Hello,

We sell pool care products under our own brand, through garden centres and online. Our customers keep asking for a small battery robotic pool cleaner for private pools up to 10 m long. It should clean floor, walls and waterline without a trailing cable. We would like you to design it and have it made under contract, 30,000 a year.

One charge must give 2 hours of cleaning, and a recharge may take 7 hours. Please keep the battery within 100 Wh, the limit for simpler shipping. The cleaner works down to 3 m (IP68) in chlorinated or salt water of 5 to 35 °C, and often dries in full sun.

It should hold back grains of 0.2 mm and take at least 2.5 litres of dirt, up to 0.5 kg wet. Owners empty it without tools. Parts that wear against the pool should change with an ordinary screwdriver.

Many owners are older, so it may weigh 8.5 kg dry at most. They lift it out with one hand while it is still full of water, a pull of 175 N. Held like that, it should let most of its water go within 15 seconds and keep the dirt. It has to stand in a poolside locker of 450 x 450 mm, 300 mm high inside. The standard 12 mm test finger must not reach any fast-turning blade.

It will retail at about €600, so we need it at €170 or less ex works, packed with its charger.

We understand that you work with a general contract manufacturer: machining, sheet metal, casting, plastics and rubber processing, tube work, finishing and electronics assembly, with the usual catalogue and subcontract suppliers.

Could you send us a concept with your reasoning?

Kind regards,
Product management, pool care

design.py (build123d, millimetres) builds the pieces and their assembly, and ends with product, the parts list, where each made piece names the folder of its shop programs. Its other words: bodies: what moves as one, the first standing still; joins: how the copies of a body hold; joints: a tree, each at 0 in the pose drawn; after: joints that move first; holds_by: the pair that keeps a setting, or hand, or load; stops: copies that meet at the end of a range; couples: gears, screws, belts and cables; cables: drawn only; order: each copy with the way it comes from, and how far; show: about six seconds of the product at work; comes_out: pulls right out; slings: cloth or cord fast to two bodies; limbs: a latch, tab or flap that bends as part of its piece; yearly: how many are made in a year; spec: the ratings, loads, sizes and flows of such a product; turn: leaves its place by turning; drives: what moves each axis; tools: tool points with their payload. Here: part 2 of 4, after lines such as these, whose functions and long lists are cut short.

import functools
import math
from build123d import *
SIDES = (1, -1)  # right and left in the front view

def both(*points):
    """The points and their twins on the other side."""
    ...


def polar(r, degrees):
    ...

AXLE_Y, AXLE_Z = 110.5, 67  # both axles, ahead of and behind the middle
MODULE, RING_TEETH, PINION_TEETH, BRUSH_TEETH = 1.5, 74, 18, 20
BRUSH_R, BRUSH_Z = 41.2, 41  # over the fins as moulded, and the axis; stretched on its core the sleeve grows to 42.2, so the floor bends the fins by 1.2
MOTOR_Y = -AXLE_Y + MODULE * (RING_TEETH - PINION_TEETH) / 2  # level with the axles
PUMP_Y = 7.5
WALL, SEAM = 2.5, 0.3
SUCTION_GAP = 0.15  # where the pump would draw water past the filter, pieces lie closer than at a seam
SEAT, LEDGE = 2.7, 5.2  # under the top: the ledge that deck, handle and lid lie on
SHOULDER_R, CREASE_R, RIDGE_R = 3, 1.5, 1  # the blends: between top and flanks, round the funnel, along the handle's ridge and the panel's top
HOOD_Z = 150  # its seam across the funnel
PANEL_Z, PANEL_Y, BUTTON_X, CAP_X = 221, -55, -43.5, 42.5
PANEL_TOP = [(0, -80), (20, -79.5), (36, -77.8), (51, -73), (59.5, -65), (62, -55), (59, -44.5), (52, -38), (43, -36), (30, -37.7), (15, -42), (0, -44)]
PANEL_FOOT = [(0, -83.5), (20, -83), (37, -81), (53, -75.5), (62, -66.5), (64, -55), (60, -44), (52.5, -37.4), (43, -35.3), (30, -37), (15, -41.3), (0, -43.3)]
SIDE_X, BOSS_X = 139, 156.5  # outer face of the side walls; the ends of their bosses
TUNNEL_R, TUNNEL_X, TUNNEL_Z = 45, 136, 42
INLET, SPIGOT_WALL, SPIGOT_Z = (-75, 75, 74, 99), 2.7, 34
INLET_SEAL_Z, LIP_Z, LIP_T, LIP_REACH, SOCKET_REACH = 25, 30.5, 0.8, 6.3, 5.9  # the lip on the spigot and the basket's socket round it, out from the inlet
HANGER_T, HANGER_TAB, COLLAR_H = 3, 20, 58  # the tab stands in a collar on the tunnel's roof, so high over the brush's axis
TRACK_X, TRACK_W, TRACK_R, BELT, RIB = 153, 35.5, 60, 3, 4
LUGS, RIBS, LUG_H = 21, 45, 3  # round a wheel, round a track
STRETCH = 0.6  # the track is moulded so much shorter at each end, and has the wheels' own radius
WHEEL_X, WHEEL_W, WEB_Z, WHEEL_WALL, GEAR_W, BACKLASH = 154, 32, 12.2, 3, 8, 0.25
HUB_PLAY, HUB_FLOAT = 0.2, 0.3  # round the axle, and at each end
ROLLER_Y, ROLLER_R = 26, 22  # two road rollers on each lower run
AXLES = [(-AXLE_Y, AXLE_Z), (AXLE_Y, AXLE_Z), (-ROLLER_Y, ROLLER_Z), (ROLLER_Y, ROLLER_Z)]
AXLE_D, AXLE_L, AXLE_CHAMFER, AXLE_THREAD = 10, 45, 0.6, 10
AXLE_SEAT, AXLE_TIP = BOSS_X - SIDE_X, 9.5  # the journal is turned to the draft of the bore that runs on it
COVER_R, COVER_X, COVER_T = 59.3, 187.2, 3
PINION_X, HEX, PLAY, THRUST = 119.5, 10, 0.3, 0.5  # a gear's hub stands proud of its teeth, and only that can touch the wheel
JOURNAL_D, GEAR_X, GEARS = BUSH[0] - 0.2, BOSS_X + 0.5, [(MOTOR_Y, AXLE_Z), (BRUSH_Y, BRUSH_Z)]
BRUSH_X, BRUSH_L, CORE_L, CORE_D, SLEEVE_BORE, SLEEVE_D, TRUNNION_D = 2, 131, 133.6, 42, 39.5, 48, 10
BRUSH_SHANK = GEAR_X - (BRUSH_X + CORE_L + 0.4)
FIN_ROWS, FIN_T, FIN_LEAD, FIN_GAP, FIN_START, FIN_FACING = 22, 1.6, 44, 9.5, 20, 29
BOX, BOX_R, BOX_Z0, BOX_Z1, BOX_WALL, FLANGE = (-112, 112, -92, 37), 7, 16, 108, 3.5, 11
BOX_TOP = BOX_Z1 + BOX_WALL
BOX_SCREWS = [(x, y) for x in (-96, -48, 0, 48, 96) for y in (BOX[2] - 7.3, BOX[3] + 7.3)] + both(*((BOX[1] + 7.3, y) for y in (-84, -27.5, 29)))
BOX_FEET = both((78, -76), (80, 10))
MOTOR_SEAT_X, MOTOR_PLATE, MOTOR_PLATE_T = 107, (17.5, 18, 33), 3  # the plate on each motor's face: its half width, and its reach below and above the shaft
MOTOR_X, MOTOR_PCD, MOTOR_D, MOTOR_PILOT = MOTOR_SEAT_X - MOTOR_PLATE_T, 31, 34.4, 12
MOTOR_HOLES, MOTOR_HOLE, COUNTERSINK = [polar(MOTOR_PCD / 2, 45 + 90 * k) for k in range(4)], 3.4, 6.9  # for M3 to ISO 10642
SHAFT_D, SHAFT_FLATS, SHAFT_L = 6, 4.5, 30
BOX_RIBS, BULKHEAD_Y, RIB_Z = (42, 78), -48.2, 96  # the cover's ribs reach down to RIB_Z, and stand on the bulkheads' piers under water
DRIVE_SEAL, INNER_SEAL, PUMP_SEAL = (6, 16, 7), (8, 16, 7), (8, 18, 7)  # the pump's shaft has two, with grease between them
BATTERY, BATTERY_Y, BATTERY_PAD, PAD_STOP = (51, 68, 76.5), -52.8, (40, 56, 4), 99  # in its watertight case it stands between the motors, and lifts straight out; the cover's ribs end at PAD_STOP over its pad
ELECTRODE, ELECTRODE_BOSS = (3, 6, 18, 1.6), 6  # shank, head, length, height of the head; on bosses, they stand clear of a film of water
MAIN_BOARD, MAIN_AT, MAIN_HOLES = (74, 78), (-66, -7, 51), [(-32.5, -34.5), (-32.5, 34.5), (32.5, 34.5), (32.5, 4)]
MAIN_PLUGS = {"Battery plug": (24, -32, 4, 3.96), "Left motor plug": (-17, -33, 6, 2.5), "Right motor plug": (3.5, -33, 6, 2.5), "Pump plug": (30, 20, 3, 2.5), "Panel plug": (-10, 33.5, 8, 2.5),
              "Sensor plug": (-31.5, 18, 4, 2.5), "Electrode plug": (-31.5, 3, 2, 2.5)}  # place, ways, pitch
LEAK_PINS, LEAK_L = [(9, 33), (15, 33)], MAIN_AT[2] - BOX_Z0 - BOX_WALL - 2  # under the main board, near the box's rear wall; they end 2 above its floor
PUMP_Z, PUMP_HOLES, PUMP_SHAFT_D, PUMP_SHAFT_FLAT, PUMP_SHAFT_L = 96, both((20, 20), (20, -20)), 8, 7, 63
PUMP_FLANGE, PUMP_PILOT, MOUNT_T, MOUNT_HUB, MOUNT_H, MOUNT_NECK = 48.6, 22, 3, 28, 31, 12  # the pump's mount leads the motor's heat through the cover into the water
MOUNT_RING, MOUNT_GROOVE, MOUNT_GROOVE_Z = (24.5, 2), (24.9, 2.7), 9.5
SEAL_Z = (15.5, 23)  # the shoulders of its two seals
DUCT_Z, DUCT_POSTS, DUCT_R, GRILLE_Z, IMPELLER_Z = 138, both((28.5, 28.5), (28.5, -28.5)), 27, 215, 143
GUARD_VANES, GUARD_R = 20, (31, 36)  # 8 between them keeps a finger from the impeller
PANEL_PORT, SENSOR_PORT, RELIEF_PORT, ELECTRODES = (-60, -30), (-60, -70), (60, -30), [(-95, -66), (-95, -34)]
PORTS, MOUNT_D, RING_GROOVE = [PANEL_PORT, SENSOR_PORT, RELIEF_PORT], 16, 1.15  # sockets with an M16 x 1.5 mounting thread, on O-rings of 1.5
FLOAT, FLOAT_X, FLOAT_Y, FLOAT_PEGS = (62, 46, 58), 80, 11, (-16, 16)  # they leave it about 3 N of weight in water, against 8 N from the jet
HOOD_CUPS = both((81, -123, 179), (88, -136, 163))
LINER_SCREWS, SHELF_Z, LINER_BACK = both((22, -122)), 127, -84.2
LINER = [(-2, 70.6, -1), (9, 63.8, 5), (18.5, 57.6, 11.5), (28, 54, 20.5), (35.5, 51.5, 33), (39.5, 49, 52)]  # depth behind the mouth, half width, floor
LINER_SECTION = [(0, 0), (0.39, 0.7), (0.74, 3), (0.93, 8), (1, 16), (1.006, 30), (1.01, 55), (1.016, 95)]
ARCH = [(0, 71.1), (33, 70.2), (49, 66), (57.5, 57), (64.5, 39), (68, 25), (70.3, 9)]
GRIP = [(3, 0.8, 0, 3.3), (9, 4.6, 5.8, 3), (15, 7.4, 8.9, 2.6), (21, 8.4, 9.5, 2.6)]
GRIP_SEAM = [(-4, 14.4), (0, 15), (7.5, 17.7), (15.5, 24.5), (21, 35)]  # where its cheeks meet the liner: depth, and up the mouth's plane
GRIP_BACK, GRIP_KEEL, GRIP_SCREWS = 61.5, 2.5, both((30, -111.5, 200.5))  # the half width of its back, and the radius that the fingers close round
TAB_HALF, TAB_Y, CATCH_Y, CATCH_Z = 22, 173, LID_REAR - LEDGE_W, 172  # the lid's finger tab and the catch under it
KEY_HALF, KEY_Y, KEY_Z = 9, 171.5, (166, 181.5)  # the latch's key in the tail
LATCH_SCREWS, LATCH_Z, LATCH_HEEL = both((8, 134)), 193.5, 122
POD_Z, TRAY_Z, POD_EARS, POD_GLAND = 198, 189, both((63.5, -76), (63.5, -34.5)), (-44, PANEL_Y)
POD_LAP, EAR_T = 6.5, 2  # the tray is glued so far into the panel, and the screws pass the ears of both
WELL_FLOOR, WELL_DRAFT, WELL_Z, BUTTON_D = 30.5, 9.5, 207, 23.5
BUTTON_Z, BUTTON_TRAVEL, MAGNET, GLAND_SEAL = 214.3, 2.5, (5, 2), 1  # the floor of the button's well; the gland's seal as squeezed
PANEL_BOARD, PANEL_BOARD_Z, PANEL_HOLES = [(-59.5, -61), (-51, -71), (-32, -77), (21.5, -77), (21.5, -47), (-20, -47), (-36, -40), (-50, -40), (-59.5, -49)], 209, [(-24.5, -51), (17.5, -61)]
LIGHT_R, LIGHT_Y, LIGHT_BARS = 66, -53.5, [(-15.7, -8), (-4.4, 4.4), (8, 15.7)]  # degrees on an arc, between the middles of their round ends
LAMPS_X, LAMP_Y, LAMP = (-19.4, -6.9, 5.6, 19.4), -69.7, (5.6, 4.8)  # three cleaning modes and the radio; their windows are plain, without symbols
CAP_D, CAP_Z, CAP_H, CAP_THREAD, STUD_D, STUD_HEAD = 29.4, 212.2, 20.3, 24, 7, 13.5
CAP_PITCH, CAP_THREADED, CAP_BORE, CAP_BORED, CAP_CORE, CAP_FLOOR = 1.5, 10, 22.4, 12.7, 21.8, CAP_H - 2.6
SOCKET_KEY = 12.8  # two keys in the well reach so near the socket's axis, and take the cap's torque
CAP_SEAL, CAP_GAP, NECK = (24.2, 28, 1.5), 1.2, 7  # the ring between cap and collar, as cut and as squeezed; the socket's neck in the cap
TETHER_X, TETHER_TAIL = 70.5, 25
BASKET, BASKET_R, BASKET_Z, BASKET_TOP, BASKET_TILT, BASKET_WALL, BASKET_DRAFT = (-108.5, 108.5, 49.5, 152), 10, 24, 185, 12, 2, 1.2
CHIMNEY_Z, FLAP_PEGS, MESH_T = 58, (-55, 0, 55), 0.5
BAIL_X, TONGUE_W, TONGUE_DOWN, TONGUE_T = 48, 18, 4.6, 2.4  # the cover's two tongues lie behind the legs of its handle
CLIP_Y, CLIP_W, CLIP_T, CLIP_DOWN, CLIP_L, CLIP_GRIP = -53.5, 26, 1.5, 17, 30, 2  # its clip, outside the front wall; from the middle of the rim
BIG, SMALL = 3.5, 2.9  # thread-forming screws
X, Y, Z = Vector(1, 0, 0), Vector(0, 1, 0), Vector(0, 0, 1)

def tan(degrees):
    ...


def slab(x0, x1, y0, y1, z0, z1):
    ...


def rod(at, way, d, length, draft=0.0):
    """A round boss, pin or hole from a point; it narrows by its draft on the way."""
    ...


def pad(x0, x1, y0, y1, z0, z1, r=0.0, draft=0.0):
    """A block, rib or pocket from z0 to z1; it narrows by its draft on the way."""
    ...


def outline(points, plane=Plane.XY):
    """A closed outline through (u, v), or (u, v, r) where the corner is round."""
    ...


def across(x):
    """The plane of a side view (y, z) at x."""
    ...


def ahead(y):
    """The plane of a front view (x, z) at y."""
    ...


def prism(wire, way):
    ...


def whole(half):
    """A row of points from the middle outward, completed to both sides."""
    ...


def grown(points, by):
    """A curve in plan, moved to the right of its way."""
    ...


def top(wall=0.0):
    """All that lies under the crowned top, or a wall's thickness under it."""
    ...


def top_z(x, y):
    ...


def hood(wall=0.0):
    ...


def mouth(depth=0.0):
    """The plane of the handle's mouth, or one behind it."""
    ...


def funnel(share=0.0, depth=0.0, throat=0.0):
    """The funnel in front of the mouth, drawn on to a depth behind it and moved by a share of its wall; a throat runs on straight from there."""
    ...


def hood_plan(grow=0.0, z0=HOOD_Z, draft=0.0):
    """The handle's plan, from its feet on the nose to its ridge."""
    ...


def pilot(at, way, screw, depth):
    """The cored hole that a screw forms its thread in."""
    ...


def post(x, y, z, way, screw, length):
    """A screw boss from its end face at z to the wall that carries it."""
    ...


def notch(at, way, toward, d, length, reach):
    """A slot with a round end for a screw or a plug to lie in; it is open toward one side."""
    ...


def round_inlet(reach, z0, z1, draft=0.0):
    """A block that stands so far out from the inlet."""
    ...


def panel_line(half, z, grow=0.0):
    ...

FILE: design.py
def make_latch():
    """Its spring arm hooks under the shell's catch."""
    y, z, spring, barb = CATCH_Y - 0.2, CATCH_Z - 0.2, 1.4, 1.4
    seat, under, heel, (low, high) = LATCH_Z + 0.05, LATCH_Z - WALL - 0.05, LATCH_HEEL - 3, KEY_Z
    with BuildPart() as latch:
        with BuildSketch(across(0)):
            Polygon((heel, seat), (heel, under), (147.6, under), (y - spring, LATCH_Z - 3.9), (y - spring, z - 5.5), (y - 0.8, z - 5.5), (y + barb, z - 1), (y + barb, z), (y, z), (y, LATCH_Z - 2.5), (148, seat), align=None)
        extrude(amount=12, both=True, taper=0.55)
        with BuildSketch(across(0)):
            Polygon((heel + 1, under + 1), (heel + 2, under - 6), (138, under - 6), (152.5, under - 0.5), (147, under + 1), align=None)
            Polygon((y - 1, z - 4.5), (KEY_Y - 1, z - 4.5), (KEY_Y - 1, high - 3), (y + 5, high - 3), (y + 2, z - 0.5), (y - 1, z - 0.5), align=None)
        extrude(amount=1.25, both=True)
        with BuildSketch(across(0)):
            add(Face(outline([(KEY_Y - 2.2, low), (KEY_Y, low, 0.8), (KEY_Y, high, 0.8), (KEY_Y - 2.2, high)])))
        extrude(amount=KEY_HALF, both=True, taper=0.55)
        add([notch((x, v, LATCH_Z - 3), Z, X * x, SMALL + 0.3, 4, 6) for x, v in LATCH_SCREWS], mode=Mode.SUBTRACT)
    return latch.part


def handle_vents():
    return [pad(x - 3.5, x + 3.5, y - 1.1, y + 1.1, 210, 220, 0.5, -3.3) for x, y in ((0, -104.4), *both((39, -105.3)))]


def make_handle():
    with BuildPart() as room:
        add(hood(WALL))
        add(hood_plan(-1.8, 140, 0.6), mode=Mode.INTERSECT)
        add(top(SEAT) & slab(-115, 115, -185, -95, 130, 230))  # its skirt stands on the shell's ledge
        add([post(x, y, z, Z, BIG, 30) for x, y, z in HOOD_CUPS] + [post(x, y, z + 2, Z, SMALL, 20) for x, y, z in GRIP_SCREWS], mode=Mode.SUBTRACT)
        add(funnel(1, 1.5), mode=Mode.SUBTRACT)
    with BuildPart() as handle:
        add(hood())
        add(hood_plan(0.2, HOOD_Z + SEAM, 0.6), mode=Mode.INTERSECT)
        add(funnel(throat=6), mode=Mode.SUBTRACT)
        fillet([e for e in handle.edges() if e.length > 120 and abs(e.position_at(0.5).X) > 60], CREASE_R)
        fillet(max(handle.edges(), key=lambda e: e.position_at(0.5).Z), RIDGE_R)
        add(room.part, mode=Mode.SUBTRACT)
        add(handle_vents(), mode=Mode.SUBTRACT)
        add([pilot((x, y, z), Z, BIG, 25) & hood(WALL) for x, y, z in HOOD_CUPS] + [pilot((x, y, z + 2), Z, SMALL, 8.2) for x, y, z in GRIP_SCREWS], mode=Mode.SUBTRACT)
    return handle.part


@functools.cache
def arch(share=0.0):
    """The way for the hand under the grip, grown by a share of the grip's wall."""
    sections = []
    for depth, side, crown, wall in GRIP:
        wide, high = 1 - (side - share * wall) / ARCH[-2][0], 1 - (crown - share * wall) / (ARCH[0][1] - ARCH[-1][1])
        points = [mouth(depth).from_local_coords(Vector(x * wide, ARCH[-1][1] + (v - ARCH[-1][1]) * high)) for x, v in whole(ARCH)]
        sections.append(Wire([Edge.make_spline(points), Edge.make_line(points[-1], points[0])]))
    return Solid.make_loft(sections)


def over_seam(grow=0.0):
    """The grip's share of the pocket's walls."""
    at = lambda depth, v: mouth(depth).from_local_coords(Vector(-110, v))
    seam = [at(*p) for p in grown(GRIP_SEAM[:-1], grow)] + [at(GRIP[-1][0] + grow, GRIP_SEAM[-1][1] - grow)]
    corners = [seam[-1], at(GRIP[-1][0] + grow, 110), at(GRIP_SEAM[0][0], 110), seam[0]]
    return prism(Wire([Edge.make_spline(seam), *(Edge.make_line(a, b) for a, b in zip(corners, corners[1:]))]), X * 220)


def make_grip():
    """It rounds the underside of the handle, and shuts the pocket off from the pump's suction."""
    back = GRIP[-1][0]
    rounded = (Location(mouth(back)) * slab(-90, 90, 10, 100, 0, back - GRIP[0][0]) - arch()).solid()
    rounded = rounded.fillet(GRIP_KEEL, [max((e for e in rounded.edges() if e.geom_type == GeomType.BSPLINE and e.length > 150), key=lambda e: e.center().Y)])
    with BuildPart() as grip:
        add(arch(1))
        add((Location(mouth(back)) * prism(outline([(-GRIP_BACK, 20), (GRIP_BACK, 20), (GRIP_BACK - 1.1, 85), (1.1 - GRIP_BACK, 85)]), Z * 2.2)) & top(SEAT + SUCTION_GAP))  # up to the handle's skirt
        add([rod((x, y, z + 2), -Z, 9.6, 12, -2) for x, y, z in GRIP_SCREWS])
        add(rounded, mode=Mode.INTERSECT)
        add(over_seam(0.001), mode=Mode.INTERSECT)
        add([rod((x, y, z), -Z, 6.2, 12, -2) for x, y, z in GRIP_SCREWS] + [rod((x, y, z - 1), Z, SMALL + 0.3, 4) for x, y, z in GRIP_SCREWS], mode=Mode.SUBTRACT)
    return grip.part


@functools.cache
def pocket(wall=0.0):
    """The room for the hand, grown by a wall; its back stands upright before the panel."""
    rows = [(d + (0.5 if wall and not k else 0) + wall * (k / (len(LINER) - 1)) ** 2, w + wall * 1.05, v - wall * (1.12 - 0.3 * (k / (len(LINER) - 1)) ** 3)) for k, (d, w, v) in enumerate(LINER)]
    sections = []
    for depth, half, floor in rows:
        points = [mouth(depth).from_local_coords(Vector(p)) for p in whole([(share * half, floor + up * (1 + wall / 15) if up < 20 else floor + up + wall) for share, up in LINER_SECTION])]
        sections.append(Wire([Edge.make_spline(points, parameters=list(range(len(points)))), Edge.make_line(points[-1], points[0])]))
    return Solid.make_loft(sections) & pad(-100, 100, -200, LINER_BACK + 0.9 * (wall - WALL), 215, 120, draft=0.7)


def make_liner():
    with BuildPart() as liner:
        add(pocket(WALL))
        add([post(x, y, SHELF_Z, Z, BIG, 18) for x, y in LINER_SCREWS])
        add(pocket(), mode=Mode.SUBTRACT)
        add(top(WALL + SUCTION_GAP), mode=Mode.INTERSECT)
        add([Location(mouth(0.2)) * slab(-90, 90, -20, 120, 0, 10), over_seam(SUCTION_GAP)], mode=Mode.SUBTRACT)
        add([pilot((x, y, SHELF_Z), Z, BIG, 11.3) for x, y in LINER_SCREWS], mode=Mode.SUBTRACT)
    return liner.part


# ---------------------------------------------------------------- control panel
def pod_ears(z):
    """Four ears from z up.."""
    with BuildPart() as ears:
        with BuildSketch(Plane.XY.offset(z)):
            for x, y in POD_EARS:
                SlotCenterPoint(Vector(x, y) + Vector(math.copysign(50, x) - x, PANEL_Y - y) * 0.22, (x, y), 9)
            with Locations(*POD_EARS):
                Circle(BIG / 2 + 0.2, mode=Mode.SUBTRACT)
        extrude(amount=EAR_T)
    return ears.part


def make_panel():
    ceiling, board = PANEL_Z - 2, PANEL_BOARD_Z + 1.6
    with BuildPart() as room:
        add(Solid.make_loft([panel_line(PANEL_FOOT, POD_Z - 1, -1.9), panel_line(PANEL_FOOT, 214, -2.1), panel_line(PANEL_TOP, ceiling, -1.6)], ruled=True))
        add([rod((CAP_X, PANEL_Y, WELL_Z - 2), Z, WELL_FLOOR + 3, 20, -WELL_DRAFT), rod((BUTTON_X, PANEL_Y, BUTTON_Z - 2), Z, BUTTON_D + 4.2, 10, -1)], mode=Mode.SUBTRACT)
        add([post(x, y, board, Z, SMALL, 10) for x, y in PANEL_HOLES], mode=Mode.SUBTRACT)
    with BuildPart() as panel:
        add(Solid.make_loft([panel_line(PANEL_FOOT, POD_Z), panel_line(PANEL_FOOT, 214.5, -0.15), panel_line(PANEL_TOP, PANEL_Z)], ruled=True))
        fillet(panel.edges().group_by(Axis.Z)[-1], RIDGE_R)
        add(pod_ears(POD_Z))
        add(room.part, mode=Mode.SUBTRACT)
        add([rod((CAP_X, PANEL_Y, WELL_Z), Z, WELL_FLOOR, 20, -WELL_DRAFT), rod((CAP_X, PANEL_Y, WELL_Z - 3), Z, MOUNT_D + 0.3, 4), rod((BUTTON_X, PANEL_Y, BUTTON_Z), Z, BUTTON_D + 0.4, 10, -1)], mode=Mode.SUBTRACT)
        add([pad(CAP_X - 1.5, CAP_X + 1.5, PANEL_Y + s * SOCKET_KEY, PANEL_Y + s * 16.5, WELL_Z - 0.5, WELL_Z + 2.5, draft=1) for s in SIDES])  # they key the socket
        add([make_light_guide(), *(pilot((x, y, board), Z, SMALL, 8.5) for x, y in PANEL_HOLES)], mode=Mode.SUBTRACT)
    return panel.part


def make_panel_tray():
    with BuildPart() as tray:
        add(Solid.make_loft([panel_line(PANEL_FOOT, TRAY_Z, -2.3), panel_line(PANEL_FOOT, POD_Z - 1, -2.06), panel_line(PANEL_FOOT, POD_Z + POD_LAP, -2.16)], ruled=True))
        add([prism(panel_line(PANEL_FOOT, POD_Z - EAR_T), Z * EAR_T), pod_ears(POD_Z - EAR_T)])
        add(Solid.make_loft([panel_line(PANEL_FOOT, TRAY_Z + 2, -4.25), panel_line(PANEL_FOOT, POD_Z + POD_LAP + 0.5, -3.9)], ruled=True), mode=Mode.SUBTRACT)
        add(rod((*POD_GLAND, TRAY_Z - 1), Z, 12.3, 4), mode=Mode.SUBTRACT)
    return tray.part


def make_light_guide():
    """Three bars and four windows on one web; the panel is moulded over it."""
    ceiling, (wide, long) = PANEL_Z - 2, LAMP
    with BuildPart() as guide:
        with BuildSketch(Plane.XY.offset(ceiling)):
            with Locations((0, LIGHT_Y + 1)):
                RectangleRounded(41, 9, 2)
            with Locations((0, LAMP_Y)):
                RectangleRounded(49, long + 3.6, 2)
            with Locations((0, (LIGHT_Y + LAMP_Y) / 2)):
                Rectangle(6, LIGHT_Y - LAMP_Y)
        extrude(amount=-1.5)
        with BuildSketch(Plane.XY.offset(ceiling)):
            for a, b in LIGHT_BARS:
                SlotArc(Edge.make_circle(LIGHT_R, Plane((0, LIGHT_Y + LIGHT_R, 0)), a - 90, b - 90), 2)
            with Locations(*((x, LAMP_Y) for x in LAMPS_X)):
                RectangleRounded(wide, long, 1.2)
        extrude(amount=PANEL_Z - ceiling)
        add([rod((x, LAMP_Y, ceiling - 1.5), -Z, 3.4, 4.5, 4) for x in LAMPS_X])  # a pipe down to each lamp
    return guide.part


def make_button():
    """On the floor of its blind well at z = 0. Water fills it through two notches, so that depth doesn't press it."""
    face, r, skin, seat = PANEL_Z + 0.6 - BUTTON_Z, BUTTON_D / 2, 0.8, MAGNET[0] / 2 + 0.02
    with BuildPart() as button:
        with BuildSketch(Plane.XZ):
            with BuildLine():
                Polyline((0, face - 0.6), (0, BUTTON_TRAVEL + MAGNET[1]), (seat, BUTTON_TRAVEL + MAGNET[1]), (seat, BUTTON_TRAVEL), (3.8, BUTTON_TRAVEL), (4.1, face - 0.5 - skin), (r - 2, face - skin), (r - 1.7, 0),
                         (r, 0), (r - 0.1, face - 0.4), (r - 0.6, face), (r - 2, face))
                TangentArc((0, face - 0.6), (r - 2, face), tangent=(1, 0))
            make_face()
        revolve(axis=Axis.Z)
        add(pad(-r - 1, r + 1, -1.5, 1.5, -0.1, 1.5, draft=4), mode=Mode.SUBTRACT)
    return button.part


def cap_body(bore):
    """The cap round a bore, which is given by points from its mouth to its floor."""
    r, eye = CAP_D / 2, CAP_H + 2.3
    with BuildPart() as cap:
        with BuildSketch(Plane.XZ):
            add(Face(outline([(r, 0), (r - 0.2, CAP_H - 0.8, 1.2), (STUD_HEAD / 2, CAP_H), (STUD_D / 2, CAP_H), (STUD_D / 2, eye), (STUD_HEAD / 2, eye), (STUD_HEAD / 2, eye + 1.2), (4.2, eye + 3.1, 3), (0, eye + 3.4),
                              (0, eye + 1), (1.5, eye + 1), (1.7, CAP_FLOOR), *bore[::-1]])))
        revolve(axis=Axis.Z)
        add([rod((*polar(r + 0.75, 18 * k + 9), -1), Z, 2.6, CAP_H + 1, -0.9) for k in range(20)], mode=Mode.SUBTRACT)  # finger grip
    return cap.part


def make_cap():
    """With its thread"""
    major, minor = CAP_THREAD / 2, CAP_BORE / 2
    return cap_body([(major, 0), (major, CAP_THREADED), (minor, CAP_THREADED), (minor, CAP_BORED), (CAP_CORE / 2 + (CAP_FLOOR - CAP_BORED) * tan(0.6), CAP_BORED), (CAP_CORE / 2, CAP_FLOOR)])


def make_cap_seal():
    bore, outside, thickness = CAP_SEAL
    with BuildPart() as seal:
        with BuildSketch():
            Circle(outside / 2)
            Circle(bore / 2, mode=Mode.SUBTRACT)
        extrude(amount=thickness)
    return seal.part


def make_tether():
    """From its eye on the cap, at the origin, to its collar on the deck. A light bead keeps its tail in the deck."""
    end, deck = TETHER_X - CAP_X, top_z(TETHER_X, PANEL_Y) - CAP_Z - CAP_H
    bead, barb = deck - WALL - 0.3, deck - WALL - TETHER_TAIL
    with BuildPart() as tether:
        with BuildSketch(Plane.XZ):
            with BuildLine():
                Spline((5, 2), (13, 2.2), (22.5, -3.5), (end + 1.2, deck + 2), tangents=((1, 0), (0.12, -1)))
                Polyline((end + 1.2, deck + 2), (end + 2.2, deck + 1.4), (end + 2.2, deck + 0.1), (end + 1.2, deck + 0.1), (end + 1.2, bead), (end + 1.75, bead - 0.2), (end + 1.2, bead - 2),
                         (end + 1.2, barb), (end + 2.1, barb), (end + 0.5, barb - 4), (end - 0.5, barb - 4),
                         (end - 2.1, barb), (end - 1.2, barb), (end - 1.2, deck + 0.6), (end - 2, deck + 0.6), (end - 2, deck + 1.6), (end - 1.1, deck + 2.2))
                Spline((end - 1.1, deck + 2.2), (21, -5.1), (12.8, 0.1), (5, 0), tangents=((-0.12, 1), (-1, 0)))
                Line((5, 0), (5, 2))
            make_face()
        extrude(amount=2.5, both=True)
        Cylinder(STUD_HEAD / 2, 2, align=(Align.CENTER, Align.CENTER, Align.MIN))
        add([rod((0, 0, -1), Z, STUD_D + 0.3, 4), pad(7.5, 17, -0.6, 0.6, -3, 5, 0.5)], mode=Mode.SUBTRACT)
    return tether.part


# ---------------------------------------------------------------- running gear
def teeth(count, z, tip=1.0, root=1.25, thin=BACKLASH / 2):
    """The outline of an involute wheel with a tooth on +x; tip and root in modules."""
    pitch = MODULE * count / 2
    base, r1, r0 = pitch * math.cos(math.radians(20)), pitch + tip * MODULE, pitch - root * MODULE
    involute = lambda r: math.sqrt(max(r * r / base / base - 1, 0)) - math.acos(min(base / r, 1))
    half = lambda r: math.degrees((math.pi * MODULE / 2 - thin) / (2 * pitch) + involute(pitch) - involute(r))
    low, edges = max(base, r0), []
    for k in range(count):
        at = lambda r, side, k=k: Vector(*polar(r, 360 * k / count + side * half(r)), z)
        edges += [Edge.make_three_point_arc(at(low, s), at((low + r1) / 2, s), at(r1, s)) for s in SIDES] + [Edge.make_line(at(r0, s), at(low, s)) for s in SIDES if r0 < low]
        edges += [Edge.make_line(at(r1, -1), at(r1, 1)), Edge.make_line(at(r0, 1), at(r0, -1, k + 1))]
    return Wire(edges)


def pocketed(r, wall, z):
    """The outline of a wheel's rim with the pockets for the track's lugs, a wall inside it."""
    edges, deep = [], r - LUG_H - 0.2 - wall
    for k in range(LUGS):
        at = lambda radius, aside, k=k: Vector(*polar(radius, 180 + 360 * k / LUGS + math.degrees(aside / radius)), z)
        mouth_half, floor_half = 3.2 + wall * 1.02, 2.4 + wall * 0.85
        corners = [at(r - wall, -mouth_half), at(deep, -floor_half), at(deep, floor_half), at(r - wall, mouth_half)]
        edges += [Edge.make_line(a, b) for a, b in zip(corners, corners[1:])] + [Edge.make_three_point_arc(corners[-1], at(r - wall, 0, k + 0.5), at(r - wall, -mouth_half, k + 1))]
    return Wire(edges)


HUB = BOSS_X + HUB_FLOAT - WHEEL_X, SIDE_X + AXLE_L - HUB_FLOAT - WHEEL_X  # where a wheel's hub begins and ends


def hub_bore():
    """It runs on its axle over its whole length."""
    z0, z1 = HUB
    r0, r1 = ((AXLE_D + HUB_PLAY - (AXLE_D - AXLE_TIP) * (z + WHEEL_X - BOSS_X) / (AXLE_L - AXLE_SEAT)) / 2 for z in (z0 + 0.5, z1))
    return Solid.revolve(Face(outline([(0, z0), (r0 + 0.5, z0), (r0, z0 + 0.5), (r1, z1), (0, z1)], Plane.XZ)), 360, Axis.Z)


def wheel(geared):
    """Its inner face at z = 0.."""
    r, web, (hub0, hub1) = TRACK_R, WEB_Z + WHEEL_WALL, HUB
    with BuildPart() as part:
        add(rod((0, 0, web), -Z, 2 * r, web, 0.6))
        add(rod((0, 0, 0), Z, 2 * r - (4.6 if geared else 2 * WHEEL_WALL), WEB_Z - GEAR_W * geared, 0.7), mode=Mode.SUBTRACT)
        if geared:
            add(prism(teeth(RING_TEETH, WEB_Z - GEAR_W, 1.2, 0.8, -BACKLASH / 2), Z * GEAR_W), mode=Mode.SUBTRACT)
        rim = Solid.make_loft([pocketed(r, 0.02, web), pocketed(r, 0.22, WHEEL_W)], ruled=True)
        add(rim - Solid.make_loft([pocketed(r, WHEEL_WALL, web), pocketed(r, WHEEL_WALL - 0.2, WHEEL_W)], ruled=True))
        add([rod((0, 0, WEB_Z), -Z, 16, WEB_Z - hub0, 0.7), rod((0, 0, web), Z, 16, hub1 - web, 0.7)])
        add([Rot(0, 0, 180 + 360 * k / 7) * pad(7, r - LUG_H - 1.2, -1.2, 1.2, web, hub1 - 3, draft=0.7) for k in range(7)])
        with BuildSketch(Plane.XY.offset(WEB_Z)):
            with PolarLocations(33, 7):
                Circle(7)  # to drain
        extrude(amount=WHEEL_WALL, mode=Mode.SUBTRACT)
        add(hub_bore(), mode=Mode.SUBTRACT)
    return part.part


def make_drive_wheel():
    return wheel(True)


def make_idler_wheel():
    return wheel(False)


def make_roller():
    """It rolls on the belt, and its step guides the lugs.."""
    r, web, (hub0, hub1) = ROLLER_R - 0.02, WEB_Z + WHEEL_WALL, HUB
    small = r - LUG_H - 0.3
    with BuildPart() as roller:
        with BuildSketch(Plane.XZ):
            Polygon((0, hub0), (7.9, hub0), (8, WEB_Z), (r - 3.15, WEB_Z), (r - 3, 0), (r - 0.15, 0), (r, web), (small, web), (small - 0.2, WHEEL_W), (small - 2.8, WHEEL_W), (small - 3, web), (8, web), (7.85, hub1), (0, hub1), align=None)
        revolve(axis=Axis.Z)
        add([Rot(0, 0, 72 * k) * pad(7, small - 1.5, -1, 1, web, hub1 - 3, draft=0.7) for k in range(5)])
        add(hub_bore(), mode=Mode.SUBTRACT)
    return roller.part


def along_track(k):
    """The place of a rib on the belt's inner face, counted from the nose: x points outward."""
    pitch, turn = 2 * (AXLE_Y - STRETCH) / ((RIBS - LUGS) / 2), 360 / LUGS
    way, k = (1, k) if k <= RIBS / 2 else (-1, RIBS - k)
    straight = min(max(k - LUGS / 4, 0), (RIBS - LUGS) / 2)
    angle = way * (180 - (k - straight) * turn)
    return Pos(straight * pitch - AXLE_Y + STRETCH, 0) * Rot(0, 0, angle) * Pos(TRACK_R, 0)


def make_track():
    rib = prism(outline([(BELT - 0.3, -3), (BELT + 1.2, -1.4), (BELT + RIB, -1.1, 0.5), (BELT + RIB, 1.1, 0.5), (BELT + 1.2, 1.4), (BELT - 0.3, 3)]), Z * TRACK_W)
    rib &= prism(outline([(0, 0.3), (BELT + RIB + 0.01, 0.3, 4), (BELT + RIB + 0.01, TRACK_W - 0.3, 4), (0, TRACK_W - 0.3)], ahead(-5)), Y * 10)
    lug = prism(outline([(0.5, -2.9), (0.5, 2.9), (-LUG_H, 2, 0.6), (-LUG_H, -2, 0.6)], Plane.XY.offset(WHEEL_X + WEB_Z + WHEEL_WALL + 0.5 - TRACK_X)), Z * 17)
    with BuildPart() as track:
        with BuildSketch():
            SlotCenterToCenter(2 * (AXLE_Y - STRETCH), 2 * (TRACK_R + BELT))
            SlotCenterToCenter(2 * (AXLE_Y - STRETCH), 2 * TRACK_R, mode=Mode.SUBTRACT)
        extrude(amount=TRACK_W)
        add([along_track(k) * tooth for k in range(RIBS) for tooth in (rib, lug)])
    return track.part


def make_axle():
    """Knurled where it is pressed into the chassis."""
    tapped, drilled = AXLE_L - AXLE_THREAD, AXLE_L - AXLE_THREAD - 3
    with BuildPart() as axle:
        with BuildSketch(Plane.XZ):
            Polygon((0, 0), (AXLE_D / 2, 0), (AXLE_D / 2, AXLE_SEAT), (AXLE_TIP / 2, AXLE_L), (0, AXLE_L), align=None)
        revolve(axis=Axis.Z)
        chamfer([end.edge() for end in axle.faces().filter_by(Axis.Z)], AXLE_CHAMFER)
        with BuildSketch(Plane.XZ):
            Polygon((0, AXLE_L), (2.3, AXLE_L), (2, AXLE_L - 0.3), (2, tapped), (1.65, tapped), (1.65, drilled), (0, drilled - 1.65 * tan(20)), align=None)
        revolve(axis=Axis.Z, mode=Mode.SUBTRACT)
    return axle.part


def make_side_cover():
    face, seats = COVER_X - SIDE_X - AXLE_L, [(y, z - AXLE_Z) for y, z in AXLES]
    with BuildPart() as cover:
        with BuildSketch(Plane.XY.offset(face)):
            SlotCenterToCenter(2 * AXLE_Y, 2 * COVER_R)
        extrude(amount=COVER_T)
        chamfer(cover.faces().sort_by(Axis.Z)[-1].edges(), 0.6)
        with BuildSketch(Plane.XY.offset(face + COVER_T)):
            SlotCenterToCenter(2 * AXLE_Y, 54)
            SlotCenterToCenter(2 * AXLE_Y, 50, mode=Mode.SUBTRACT)
        extrude(amount=-0.5, mode=Mode.SUBTRACT)
        add([rod((x, y, 0), Z, 14.5, face, -3) for x, y in seats])
        add([pad(-62, 62, 54.4, 56.6, face, -14, draft=0.7), pad(-44, 44, -11, -9, face, -14, draft=0.7)] + [pad(x - 1, x + 1, -10, 55.5, face, -12, draft=0.7) for x in (-42, -14, 14, 42)])  # they back the upper run
        add([rod((x, y, WALL), Z, 9.6, 6, -3) for x, y in seats] + [rod((x, y, -1), Z, 4.5, 4) for x, y in seats], mode=Mode.SUBTRACT)
    return cover.part


def d_bore(d, flat, z0, z1):
    """The seat for a shaft with a flat: close at its far end, and drafted toward its mouth."""
    slack = 0.01 + (z1 - z0) * tan(0.55)
    return rod((0, 0, z0), Z, d + 2 * slack, z1 - z0, 0.55) & pad(-d, flat - d / 2 + slack, -d, d, z0, z1, draft=0.55)


def journal(length):
    """A gear's shank below z = 0. It is parallel, so two slides form it; their flash lies on two flats, clear of the bush."""
    flat = JOURNAL_D / 2 - 0.1
    return (rod((0, 0, 0), -Z, JOURNAL_D, length - 0.6) + rod((0, 0, 0.6 - length), -Z, JOURNAL_D, 0.6, 45)) & slab(-JOURNAL_D, JOURNAL_D, -flat, flat, 0, -length)


def make_pinion():
    """Its teeth begin at z = 0."""
    hub, socket, flat = GEAR_X - PINION_X, MOTOR_X + SHAFT_L + 0.5 - PINION_X, SHAFT_FLATS / 2 - 0.02
    with BuildPart() as pinion:
        add(prism(teeth(PINION_TEETH, 0), Z * GEAR_W))
        add(journal(hub))
        add(rod((0, 0, GEAR_W), -Z, 18.6, GEAR_W - WALL, 1) - rod((0, 0, WALL), Z, 13.4, GEAR_W, 1), mode=Mode.SUBTRACT)
        add(rod((0, 0, GEAR_W), Z, 12, THRUST, 30))
        add([rod((0, 0, GEAR_W + THRUST), -Z, 8.4, GEAR_W + THRUST + hub - socket - 2, 0.7), rod((0, 0, -hub), Z, SHAFT_D + 1.2, 0.6, 45)], mode=Mode.SUBTRACT)
        add(rod((0, 0, socket - hub), -Z, SHAFT_D + 0.1, socket, -0.55) & pad(-flat, flat, -4, 4, socket - hub, -hub, draft=-0.55), mode=Mode.SUBTRACT)  # the flats wedge lightly at its floor
    return pinion.part


def hexagon(flats, z0, z1, draft):
    ring = lambda af, z: outline([polar(af / math.sqrt(3), 60 * k) for k in range(6)], Plane.XY.offset(z))
    return Solid.make_loft([ring(flats, z0), ring(flats - 2 * abs(z1 - z0) * tan(draft), z1)], ruled=True)


def make_brush_gear():
    """Its teeth begin at z = 0."""
    with BuildPart() as gear:
        add(prism(teeth(BRUSH_TEETH, 0), Z * GEAR_W))
        add([journal(BRUSH_SHANK), hexagon(HEX, -BRUSH_SHANK, -BRUSH_SHANK - 16, 0.55)])
        add(rod((0, 0, GEAR_W), -Z, 21.4, GEAR_W - WALL, 1) - rod((0, 0, WALL), Z, 13.6, GEAR_W, 1), mode=Mode.SUBTRACT)
        add(rod((0, 0, GEAR_W), Z, 12, THRUST, 30))
        add([rod((0, 0, GEAR_W + THRUST), -Z, 9, GEAR_W + THRUST + BRUSH_SHANK - WALL, 0.7), rod((0, 0, WALL - BRUSH_SHANK), -Z, 5.4, 16, 0.7)], mode=Mode.SUBTRACT)
    return gear.part


def make_brush_core():
    """From the hanger at z = 0 to its collar."""
    end, middle, hub, collar = CORE_L, BRUSH_L / 2, 15.6, BRUSH_L + 0.5
    key, nose = CORE_D / 2 + 1.4, 3.5  # tube and keys are tapered where the sleeve goes on
    with BuildPart() as core:
        add([rod((0, 0, 3.5 + nose), Z, CORE_D, end - 3.5 - nose), rod((0, 0, 3.5 + nose), -Z, CORE_D, nose, 12), rod((0, 0, collar), Z, SLEEVE_D, end - collar), rod((0, 0, collar), -Z, SLEEVE_D, 0.45, 82)])
        add(prism(outline([(key, collar), (key, 3.5 + 2 * nose), (key - 2.2, 3.5), (2.2 - key, 3.5), (-key, 3.5 + 2 * nose), (-key, collar)], ahead(-1.5)), Y * 3))
        for z, way in ((0, Z), (end, -Z)):  # cored from both ends, round a hub and four ribs
            depth = abs(z - middle) - 1.25
            ribs = [Rot(0, 0, 90 * k) * pad(-CORE_D, CORE_D, -0.55, 0.55, z, z + way.Z * (depth + 1), draft=-0.55) for k in range(2)]
            add((rod((0, 0, z), way, CORE_D - 4, depth, 0.55) - ribs - rod((0, 0, z), way, hub, depth + 1, -0.55)).solids(), mode=Mode.SUBTRACT)
        add(rod((0, 0, 0), Z, hub, 3.5, -0.55))
        add([rod((0, 0, 0), Z, TRUNNION_D + PLAY, middle - 1.25, 0.55), hexagon(HEX + 0.2, end, middle + 1.25, 0.55)], mode=Mode.SUBTRACT)
    return core.part


def sleeve():
    """The right half of the brush: rows of flat fins, with a gap that winds through them."""
    fins, taper = [], Rot(0, 90, 0) * pad(-BRUSH_L - 5, 5, -FIN_T / 2, FIN_T / 2, SLEEVE_D / 2 - 1.5, BRUSH_R + 1, draft=0.6)
    for row in range(FIN_ROWS):
        for k in range(-1, 5):
            gap = FIN_START + FIN_LEAD * (k - row / FIN_ROWS)
            z0, z1 = max(gap + FIN_GAP / 2, 0), min(gap + FIN_LEAD - FIN_GAP / 2, BRUSH_L)
            if z1 - z0 > 5:
                side = outline([(SLEEVE_D / 2 - 1, z0), (BRUSH_R, z0, 2), (BRUSH_R, z1, 2), (SLEEVE_D / 2 - 1, z1)], ahead(-FIN_T / 2))
                fins.append(Rot(0, 0, 360 * row / FIN_ROWS) * (prism(side, Y * FIN_T) & taper))
    with BuildPart() as part:
        add(rod((0, 0, 3.5), Z, SLEEVE_D, BRUSH_L - 3.5))
        add(fins)
        add([rod((0, 0, 0), Z, SLEEVE_BORE, BRUSH_L), slab(-CORE_D / 2 - 1.5, CORE_D / 2 + 1.5, -1.6, 1.6, 0, BRUSH_L)], mode=Mode.SUBTRACT)  # it is stretched over the core, on a cushion of air
        add(rod((0, 0, BRUSH_L), -Z, CORE_D + 0.3, 4, 20), mode=Mode.SUBTRACT)  # its lead-in
    return part.part


def make_right_brush_sleeve():
    return sleeve()


def make_left_brush_sleeve():
    with BuildPart() as part:
        add(mirror(sleeve(), Plane.XZ, mode=Mode.PRIVATE))
    return part.part

def make_hanger():
    """About the brush's axis; x to the tail, y up. The tongue in its tab snaps over the roof's collar, and lets go when the brush is pulled down."""
    face, root, catch, barb, middle = HANGER_T / 2, COLLAR_H - 15, COLLAR_H + 0.05, 1.1, HANGER_TAB / 2
    lift = TUNNEL_Z - BRUSH_Z
    tongue = outline([(root - 1, 0), (root - 1, face), (catch, face), (catch + barb * tan(30), face + barb), (catch + 1, face + barb), (catch + 3.5, face - 0.3), (catch + 3.5, 0)], across(middle - 2.7))
    with BuildPart() as hanger:
        with BuildSketch():
            Polygon((-14.5, 0), (14.5, 0), (HANGER_TAB + 6, TUNNEL_R + lift), (-17, TUNNEL_R + lift), align=None)
            with Locations((0, lift)):
                Circle(TUNNEL_R - 0.05, mode=Mode.INTERSECT)
            Circle(14.5)
            add(Face(outline([(0, 35), (HANGER_TAB, 35), (HANGER_TAB, COLLAR_H + 8, 2), (0, COLLAR_H + 8, 2)])))  # through the roof
            add(Face(outline([(middle - 3.7, root), (middle + 3.7, root), (middle + 3.7, catch + 4.5), (middle - 3.7, catch + 4.5)])), mode=Mode.SUBTRACT)
        extrude(amount=face, both=True)
        add([prism(tongue, X * 5.4), *(rod((0, 0, s * face), Z * s, TRUNNION_D, 14, 0.55) for s in SIDES)])
        add([rod((0, 0, 0), Z * s, 5, 16, -0.7) for s in SIDES], mode=Mode.SUBTRACT)
    return hanger.part


# ---------------------------------------------------------------- motor box and pump
def box_pad(grow, z0, z1, draft=0.0):
    x0, x1, y0, y1 = BOX
    return pad(x0 - grow, x1 + grow, y0 - grow, y1 + grow, z0, z1, BOX_R + grow, draft)


def round_battery(wall, z0, z1):
    """The two sides and the back of the battery's cradle; they thin toward z1."""
    x, y = BATTERY[0] / 2 + 0.5, BATTERY_Y + BATTERY[1] / 2 + 0.5
    thick = wall + 2 * abs(z1 - z0) * tan(0.55)
    return [pad(s * x, s * (x + thick), BOX[2] + 4.2, y + thick, z0, z1, draft=0.55) for s in SIDES] + [pad(-x - 1, x + 1, y, y + thick, z0, z1, draft=0.55)]


def motor_room(side):
    return rod((side * 30, MOTOR_Y, AXLE_Z), X * side, MOTOR_D + 0.2, 20)


def make_motor_box():
    floor, lip, ledge = BOX_Z0 + BOX_WALL, BOX_Z1 - 4.3, AXLE_Z - MOTOR_PLATE[1] - 0.05
    board = [(MAIN_AT[0] + x, MAIN_AT[1] + y) for x, y in MAIN_HOLES]
    with BuildPart() as room:
        add(box_pad(-BOX_WALL, BOX_Z1, floor, 0.8))
        for s in SIDES:  # upright seats for the motors' plates, with a ledge for each foot
            x = MOTOR_SEAT_X
            seat = outline([(s * u, z) for u, z in ((115, floor - 1), (MOTOR_X - 0.8, floor - 1), (MOTOR_X - 0.5, ledge), (x, ledge), (x, AXLE_Z + 15), (115, AXLE_Z + 21))], ahead(-100))
            add([prism(seat, Y * 60) & pad(-120, 120, MOTOR_Y + u - 1.8, MOTOR_Y + u + 1.8, floor - 2, 95, draft=0.55) for u in (-12, 12)], mode=Mode.SUBTRACT)
            # a bulkhead behind each motor, with piers under the cover's ribs; a saddle for the motor's body
            x = BOX_RIBS[0]
            bulkhead = pad(s * (x - 4.7), s * 115, BULKHEAD_Y - 1.55, BULKHEAD_Y + 1.55, floor - 1, RIB_Z - 0.2, draft=0.55)
            gaps = [pad(s * a, s * b, BULKHEAD_Y - 5, BULKHEAD_Y + 5, RIB_Z - 10, BOX_Z1, draft=-3) for a, b in ((x + 4.5, BOX_RIBS[1] - 4.5), (BOX_RIBS[1] + 4.5, 120))]
            add([bulkhead - gaps, pad(s * x - 1.25, s * x + 1.25, BOX[2], BULKHEAD_Y, floor - 1, AXLE_Z - 8, draft=0.55) - motor_room(s)], mode=Mode.SUBTRACT)
        add([rod((x, y, floor + 10), -Z, 7.5, 11, -1) for x, y in BOX_FEET] + [post(x, y, MAIN_AT[2], -Z, SMALL, 35) for x, y in board], mode=Mode.SUBTRACT)
        add([pad(x - 2.6, x + 2.6, y, to, floor - 1, MAIN_AT[2] - 1.5, draft=0.55) for (x, y), to in zip(board, (BULKHEAD_Y, BOX[3], BOX[3]))], mode=Mode.SUBTRACT)  # these join the walls beside them
        add(round_battery(1.8, floor - 1, floor + 16), mode=Mode.SUBTRACT)  # the box's own wall is the front of the cradle
        ribs = [pad(x - 1.1, x + 1.1, y, BOX[3], floor - 1, floor + 14, draft=0.7) for x, y in both((14, -17.5), (BOX_RIBS[0], BULKHEAD_Y), (BOX_RIBS[1], BOX[2]))]
        add(ribs + [pad(s * 27, s * x, y - 1.1, y + 1.1, floor - 1, floor + 14, draft=0.7) for s in SIDES for x, y in ((BOX_RIBS[0], BULKHEAD_Y), (BOX[1], -19.3))], mode=Mode.SUBTRACT)
    with BuildPart() as box:
        add([box_pad(0, BOX_Z1, BOX_Z0, 0.8), box_pad(FLANGE, BOX_Z1, lip, 2)])
        add([post(x, y, lip - 8, Z, BIG, 8) for x, y in BOX_SCREWS])
        ribs = [pad(x - 1.3, x + 1.3, 30, BOX[3] + 8, lip, BOX_Z0 + 24, draft=0.52) for x in (-72, -24, 24, 72)] + [pad(s * 106, s * (BOX[1] + 8), y - 1.3, y + 1.3, lip, BOX_Z0 + 24, draft=0.52) for s in SIDES for y in (-12, 14)]
        add(ribs)  # against the water's pressure
        add([rod((s * (MOTOR_SEAT_X + 3), MOTOR_Y, AXLE_Z), X * s, DRIVE_SEAL[1] + 6.3, 8.5, 1) for s in SIDES])
        add(room.part, mode=Mode.SUBTRACT)
        add(box_pad(3.6, BOX_Z1, BOX_Z1 - 2.3) - box_pad(-0.4, BOX_Z1 + 1, BOX_Z1 - 3), mode=Mode.SUBTRACT)  # the gasket's groove
        for s in SIDES:  # the seal's seat, in line with the bore for the motor's pilot
            seal = (s * (MOTOR_SEAT_X + 4), MOTOR_Y, AXLE_Z)
            add([rod(seal, X * s, DRIVE_SEAL[1] - 0.05, 8), rod(seal, -X * s, MOTOR_PILOT + 0.1, 6), rod((s * (MOTOR_SEAT_X + 10.9), MOTOR_Y, AXLE_Z), X * s, DRIVE_SEAL[1] - 0.1, 1, -30)], mode=Mode.SUBTRACT)
        add([pilot((x, y, BOX_Z1), -Z, BIG, 13) for x, y in BOX_SCREWS] + [pilot((x, y, BOX_Z0), Z, BIG, 11.2) for x, y in BOX_FEET] + [pilot((x, y, MAIN_AT[2]), -Z, SMALL, 22) for x, y in board], mode=Mode.SUBTRACT)
    return box.part


def motor_plate_line():
    half, foot, head = MOTOR_PLATE
    return [(-half, -foot, 1.5), (half, -foot, 1.5), (half, foot, 3), (8, head, 3), (-8, head, 3), (-half, foot, 3)]


def make_motor_plate():
    """On the motor's face at z = 0, y up. Its feet take the torque, and the cover shuts its head in, so that no screw passes the box's wall."""
    with BuildPart() as plate:
        with BuildSketch():
            add(Face(outline(motor_plate_line())))
            Circle(MOTOR_PILOT / 2 + 0.1, mode=Mode.SUBTRACT)
        extrude(amount=MOTOR_PLATE_T)
        with Locations(*((x, y, MOTOR_PLATE_T) for x, y in MOTOR_HOLES)):
            CounterSinkHole(MOTOR_HOLE / 2, COUNTERSINK / 2, counter_sink_angle=90)
    return plate.part


def make_box_gasket():
    """3 high when free; the cover squeezes it to 2.3."""
    with BuildPart() as gasket:
        add(box_pad(2.9, 0, 3) - box_pad(0.3, -1, 4))
        chamfer([e for e in gasket.edges() if abs(e.tangent_at().Z) < 0.1], 0.7)
    return gasket.part


def make_box_cover():
    pump = [(x, PUMP_Y + y) for x, y in PUMP_HOLES]
    posts = [(x, PUMP_Y + y) for x, y in DUCT_POSTS]
    pegs = [(s * FLOAT_X + x, FLOAT_Y) for s in SIDES for x in FLOAT_PEGS]
    flange, bore, (front, rear) = PUMP_Z + MOUNT_T, MOUNT_HUB + 0.1, (BOX[2] + 4.5, BOX[3] - 4.5)
    with BuildPart() as cover:
        add(box_pad(FLANGE, BOX_Z1, BOX_TOP, 0.7))
        add(box_pad(-BOX_WALL - 0.3, BOX_Z1, BOX_Z1 - 4, 3) - box_pad(-BOX_WALL - 2.2, BOX_Z1 + 1, BOX_Z1 - 5, -1))
        add([pad(s * x - 1.1, s * x + 1.1, front, rear, BOX_Z1, RIB_Z, draft=0.7) for x in BOX_RIBS for s in SIDES])
        add([pad(-x, x, y - 1.1, y + 1.1, BOX_Z1, RIB_Z, draft=0.7) - slab(-27, 27, y - 3, y + 3, RIB_Z - 1, PAD_STOP) for x, y in ((BOX[1] - 4.5, BULKHEAD_Y), (26.5, -72), (26.5, -33))])  # they press the battery's pad
        add(round_battery(1.8, BOX_Z1, RIB_Z - 9)[:2] + [pad(s * 24.5, s * 27, -21.1, -17, BOX_Z1, RIB_Z - 9, draft=0.55) for s in SIDES])  # stops at its round rear corners, clear of the pump's flange
        for s in SIDES:  # over each motor: the other half of its saddle, and the stop behind its plate
            x = s * BOX_RIBS[0]
            add(pad(x - 1.1, x + 1.1, MOTOR_Y - 12, MOTOR_Y + 12, BOX_Z1, AXLE_Z + 14, draft=0.7) - motor_room(s))
            stop = outline([(s * u, z) for u, z in ((BOX_RIBS[1], BOX_Z1), (MOTOR_X - 0.1, BOX_Z1), (MOTOR_X - 0.25, RIB_Z - 2), (MOTOR_X - 1.5, RIB_Z - 5), (BOX_RIBS[1], RIB_Z + 1))], ahead(MOTOR_Y - 9))
            add([prism(stop, Y * 18) & pad(-120, 120, MOTOR_Y + u - 1.1, MOTOR_Y + u + 1.1, BOX_Z1, RIB_Z - 6, draft=0.7) for u in (-6, 6)])
        add(rod((0, PUMP_Y, BOX_Z1), -Z, bore + 6, BOX_Z1 - flange - 0.5, 1))
        add([post(x, y, flange, Z, BIG, BOX_Z1 - flange) for x, y in pump] + [post(x, y, DUCT_Z, -Z, BIG, DUCT_Z - BOX_TOP) for x, y in posts])
        add([rod((x, y, BOX_TOP), Z, 8, 26, 0.7) for x, y in pegs] + [rod((x, y, z), way, 8, high, 1) for x, y in ELECTRODES for z, way, high in ((BOX_Z1, -Z, 4), (BOX_TOP, Z, ELECTRODE_BOSS))])
        x, y = (sum(pair) / 2 for pair in zip(*ELECTRODES))
        add(pad(x - 14, x + 14, y - 1, y + 1, BOX_TOP, BOX_TOP + ELECTRODE_BOSS + 4, draft=1))  # it parts the film between the electrodes
        add([rod((0, PUMP_Y, flange), Z, bore, 15), rod((0, PUMP_Y, flange), Z, bore + 1.6, 2.2, 20)], mode=Mode.SUBTRACT)  # for the mount's O-ring, with its lead-in
        add([pilot((x, y, flange), Z, BIG, 9) for x, y in pump] + [pilot((x, y, DUCT_Z), -Z, BIG, 26) for x, y in posts] + [rod((x, y, BOX_TOP + 26), -Z, 4.2, 26, 0.7) for x, y in pegs], mode=Mode.SUBTRACT)
        add([rod((x, y, BOX_Z1 - 5), Z, d, 16) for d, spots in ((BIG + 0.4, BOX_SCREWS), (MOUNT_D + 0.3, PORTS), (ELECTRODE[0] + 0.15, ELECTRODES)) for x, y in spots], mode=Mode.SUBTRACT)
    return cover.part


def make_pump_mount():
    """On the motor's flange at z = 0. Its hub holds both shaft seals in line with the motor's pilot, and stands in the pump's inflow."""
    r, root, (low, high) = MOUNT_HUB / 2, MOUNT_GROOVE[0] / 2, (MOUNT_GROOVE_Z + s * MOUNT_GROOVE[1] / 2 for s in (-1, 1))
    register, neck, inner, outer, lead = PUMP_PILOT / 2, MOUNT_NECK / 2, INNER_SEAL[1] / 2, PUMP_SEAL[1] / 2, 0.5
    with BuildPart() as mount:
        with BuildSketch():
            RectangleRounded(PUMP_FLANGE, PUMP_FLANGE, 4)
            with Locations(*PUMP_HOLES):
                Circle(2, mode=Mode.SUBTRACT)
        extrude(amount=MOUNT_T)
        with BuildSketch(Plane.XZ):
            Polygon((0, MOUNT_T), (r, MOUNT_T), (r, low), (root, low), (root, high), (r, high), (r, MOUNT_H - 1), (r - 1, MOUNT_H), (0, MOUNT_H), align=None)
        revolve(axis=Axis.Z)
        with BuildSketch(Plane.XZ):
            Polygon((0, 0), (register + lead, 0), (register, lead), (register, 3.5), (neck, 3.5), (neck, SEAL_Z[0]), (inner, SEAL_Z[0]), (inner, SEAL_Z[1] - lead), (inner + lead, SEAL_Z[1]), (outer, SEAL_Z[1]),
                    (outer, MOUNT_H - lead), (outer + lead, MOUNT_H), (0, MOUNT_H), align=None)
        revolve(axis=Axis.Z, mode=Mode.SUBTRACT)
    return mount.part


def make_electrode():
    shank, head, length, high = ELECTRODE
    with BuildPart() as pin:
        with BuildSketch(Plane.XZ):
            add(Face(outline([(0, high), (head / 2, high, 0.5), (head / 2, 0), (shank / 2, 0), (shank / 2, 0.4 - length), (shank / 2 - 0.3, -length), (0, -length)])))
        revolve(axis=Axis.Z)
    return pin.part


def make_battery_pad():
    with BuildPart() as foam:
        with BuildSketch():
            RectangleRounded(*BATTERY_PAD[:2], 2)
        extrude(amount=BATTERY_PAD[2])
    return foam.part


def make_float():
    with BuildPart() as block:
        add(pad(-FLOAT[0] / 2, FLOAT[0] / 2, -FLOAT[1] / 2, FLOAT[1] / 2, 0, FLOAT[2], 6, 2))
        fillet(block.faces().sort_by(Axis.Z)[-1].edges(), 3)
        add([rod((x, 0, 0), Z, 7.4, 28, 0.7) for x in FLOAT_PEGS], mode=Mode.SUBTRACT)
    return block.part


def make_main_board():
    with BuildPart() as board:
        with BuildSketch():
            Rectangle(*MAIN_BOARD)
            with Locations(*MAIN_HOLES):
                Circle(1.6, mode=Mode.SUBTRACT)
            with Locations(*LEAK_PINS):
                Circle(0.85, mode=Mode.SUBTRACT)
            x, y, ways, pitch = MAIN_PLUGS["Battery plug"]
            with Locations((x, y)), GridLocations(pitch, 0, ways, 1):
                Circle(0.85, mode=Mode.SUBTRACT)
        extrude(amount=1.6)
    return board.part


def make_panel_board():
    with BuildPart() as board:
        with BuildSketch():
            Polygon(*PANEL_BOARD, align=None)
            with Locations(*PANEL_HOLES):
                Circle(1.6, mode=Mode.SUBTRACT)
        extrude(amount=1.6)
    return board.part


def make_duct():
    """From its bell mouth at z = 0 up to the grille."""
    high = GRILLE_Z - DUCT_Z
    ribs, r = high - 8, DUCT_R
    with BuildPart() as duct:
        with BuildSketch(Plane.XZ):
            add(Face(outline([(37, 0), (37, 2.5), (r + 3.1, 2.5, 4), (r + 2.1, ribs), (r + 2, high), (r + 0.1, high), (r, ribs), (r + 0.8, 0, 6)])))
        revolve(axis=Axis.Z)
        with BuildSketch():
            with Locations(*DUCT_POSTS):
                Circle(5.5)
        extrude(amount=2.5)
        add([rod((x, y, -1), Z, BIG + 0.4, 5) for x, y in DUCT_POSTS], mode=Mode.SUBTRACT)
        add([Rot(0, 0, 360 * (k + 0.5) / GUARD_VANES) * pad(*GUARD_R, -0.9, 0.9, 1.5, BOX_TOP + 1 - DUCT_Z, draft=0.55) for k in range(GUARD_VANES)])  # the guard round its inlet
        add([Rot(0, 0, 90 + 36 * k) * pad(7.5, r + 1, -0.7, 0.7, ribs, high, draft=1) for k in range(10)])
        with BuildSketch(Plane.XZ):
            Polygon((17.2, ribs), (18.7, ribs), (18.55, high), (17.35, high), align=None)
            Polygon((0, ribs), (8.4, ribs), (8.25, high), (7, high), (6.8, ribs + 1.5), (0, ribs + 1.5), align=None)
        revolve(axis=Axis.Z)
    return duct.part


BLADES, BLADE_TURN, BLADE_H, BLADE_T, HUB_D = 3, 84, 14, 12, 14.5  # the blade's turn and its thickness in degrees


def blade(r0, r1, a0, a1, z0=2.0, rise=BLADE_H):
    """A sector that winds upward, against the clock, at the blades' pitch."""
    at = lambda r, degrees: Vector(*polar(r, degrees), z0)
    edges = [Edge.make_three_point_arc(at(r, a0), at(r, (a0 + a1) / 2), at(r, a1)) for r in (r0, r1)] + [Edge.make_line(at(r0, a), at(r1, a)) for a in (a0, a1)]
    return Solid.extrude_linear_with_rotation(Face(Wire(edges)), (0, 0, z0), (0, 0, rise), BLADE_TURN * rise / BLADE_H)


def under_blades():
    """The room under each blade, up to its middle."""
    span = BLADE_TURN + BLADE_T + 16
    room = blade(HUB_D / 2 - 1, DUCT_R + 3, BLADE_T / 2, span + 20) & prism(outline([(0, 0), polar(70, -3), polar(70, span / 2), polar(70, span)]), Vector(*polar(1.8, span - 90), 30))
    return [Rot(0, 0, 360 * k / BLADES) * room for k in range(BLADES)]


def make_impeller():
    """Seen from above it turns with the clock."""
    shaft = PUMP_Z + PUMP_SHAFT_L - IMPELLER_Z
    vane = blade(HUB_D / 2 - 1.5, DUCT_R - 0.1, 0, BLADE_T) & prism(outline([(0, 0), polar(50, 4), polar(60, 45), polar(50, BLADE_TURN + BLADE_T - 4)]), Z * 30)
    with BuildPart() as impeller:
        add(rod((0, 0, 2), Z, HUB_D, shaft + 1, 0.55))
        add(under_blades(), mode=Mode.SUBTRACT)
        add(rod((0, 0, 2 + BLADE_H), -Z, HUB_D - 0.5, 2 + BLADE_H, 0.55))  # there the hub is drafted downward
        add([Rot(0, 0, 360 * k / BLADES) * vane for k in range(BLADES)])
        add([d_bore(PUMP_SHAFT_D, PUMP_SHAFT_FLAT, 0, shaft), rod((0, 0, 0), Z, 4.4, shaft + 4), rod((0, 0, 0), Z, PUMP_SHAFT_D + 1.4, 0.6, 45)], mode=Mode.SUBTRACT)
    return impeller.part


# ---------------------------------------------------------------- basket
BASKET_MID = (BASKET[2] + BASKET[3]) / 2
BASKET_RIM = Plane((0, BASKET_MID, BASKET_TOP), x_dir=X, z_dir=(0, *polar(1, 90 - BASKET_TILT)))
BASKET_HIGH = BASKET_TOP + 12  # where it has its full size


def basket_pad(wall, z0, z1=BASKET_HIGH):
    (x0, x1, y0, y1), inset = BASKET, wall + (z1 - z0) * tan(BASKET_DRAFT)
    return pad(x0 + inset, x1 - inset, y0 + inset, y1 - inset, z0, z1, BASKET_R - inset, -BASKET_DRAFT)


def rim_z(y):
    return BASKET_TOP - (y - BASKET_MID) * tan(BASKET_TILT)


def basket_wall(degrees):
    """The inside of a wall of the basket, at the height where it has its full size; z points inward. 0: the front, 180: the rear."""
    out = Vector(*polar(1, degrees - 90))
    reach = (BASKET[1] if degrees % 180 else (BASKET[3] - BASKET[2]) / 2) - BASKET_WALL
    inward = Z * tan(BASKET_DRAFT) - out
    return Plane(Vector(0, BASKET_MID, BASKET_HIGH) + out * reach, x_dir=Y if degrees % 180 else Z.cross(-out), z_dir=inward)


def window_top(y):
    """The front windows end under the cover's clip."""
    return rim_z(y) - (CLIP_DOWN + 6 if y < BASKET_MID else 17)


def make_basket():
    x0, x1, y0, y1 = INLET
    front, rear = BASKET[2:]
    with BuildPart() as basket:
        add(basket_pad(0, BASKET_Z))
        add(basket_pad(BASKET_WALL, BASKET_Z + BASKET_WALL), mode=Mode.SUBTRACT)
        split(bisect_by=BASKET_RIM, keep=Keep.BOTTOM)
        add(round_inlet(SOCKET_REACH + BASKET_WALL, BASKET_Z + BASKET_WALL, CHIMNEY_Z, 0.7))
        add([round_inlet(SOCKET_REACH, BASKET_Z, CHIMNEY_Z - BASKET_WALL, 0.7), round_inlet(SOCKET_REACH + 0.9, BASKET_Z, BASKET_Z + 1.8, 30), pad(x0, x1, y0 + 5.5, y1 + 2, CHIMNEY_Z - 3, CHIMNEY_Z + 1, 3)], mode=Mode.SUBTRACT)
        add([rod((x, y0 + 1, CHIMNEY_Z - 3), Z, 3.2, 4) for x in FLAP_PEGS], mode=Mode.SUBTRACT)
        for y in (front, rear):
            rows = ((BASKET_Z + 12, 98), (105, window_top(y)))
            add([prism(outline([(x - 20.5, a, 3), (x + 20.5, a, 3), (x + 20.5, b, 3), (x - 20.5, b, 3)], ahead(y - 7)), Y * 14) for x in (-69, -23, 23, 69) for a, b in rows], mode=Mode.SUBTRACT)
        for x in BASKET[:2]:
            for a, b in ((BASKET_MID - 33, BASKET_MID - 3), (BASKET_MID + 3, BASKET_MID + 33)):
                windows = [[(a, BASKET_Z + 12, 3), (b, BASKET_Z + 12, 3), (b, 98, 3), (a, 98, 3)], [(a, 105, 3), (b, 105, 3), (b, rim_z(b) - 15, 3), (a, rim_z(a) - 15, 3)]]
                add([prism(outline(window, across(x - 7)), X * 14) for window in windows], mode=Mode.SUBTRACT)
        add([place * mesh(kind) for kind, place in mesh_places()], mode=Mode.SUBTRACT)  # the mesh is moulded in, flush with the walls
        z = rim_z(rear - 2.6) - TONGUE_DOWN
        add([slab(x - TONGUE_W / 2 - 0.3, x + TONGUE_W / 2 + 0.3, rear - 4, rear + 1, z, z - TONGUE_T - 1) for x in (BAIL_X, -BAIL_X)], mode=Mode.SUBTRACT)
        _, y, z = BASKET_RIM.from_local_coords(Vector(0, CLIP_Y + 0.2, 0.1 - CLIP_DOWN))  # the catch for the clip
        add(prism(outline([(front + 1, z - 0.06), (y, z), (y + 0.4, z + 1.6), (front + 1, z + 2.2)], across(-CLIP_W / 2)), X * CLIP_W) & Location(ahead(front + 1)) * pad(-CLIP_W / 2, CLIP_W / 2, 100, 200, 0, 8, draft=1))
    return basket.part
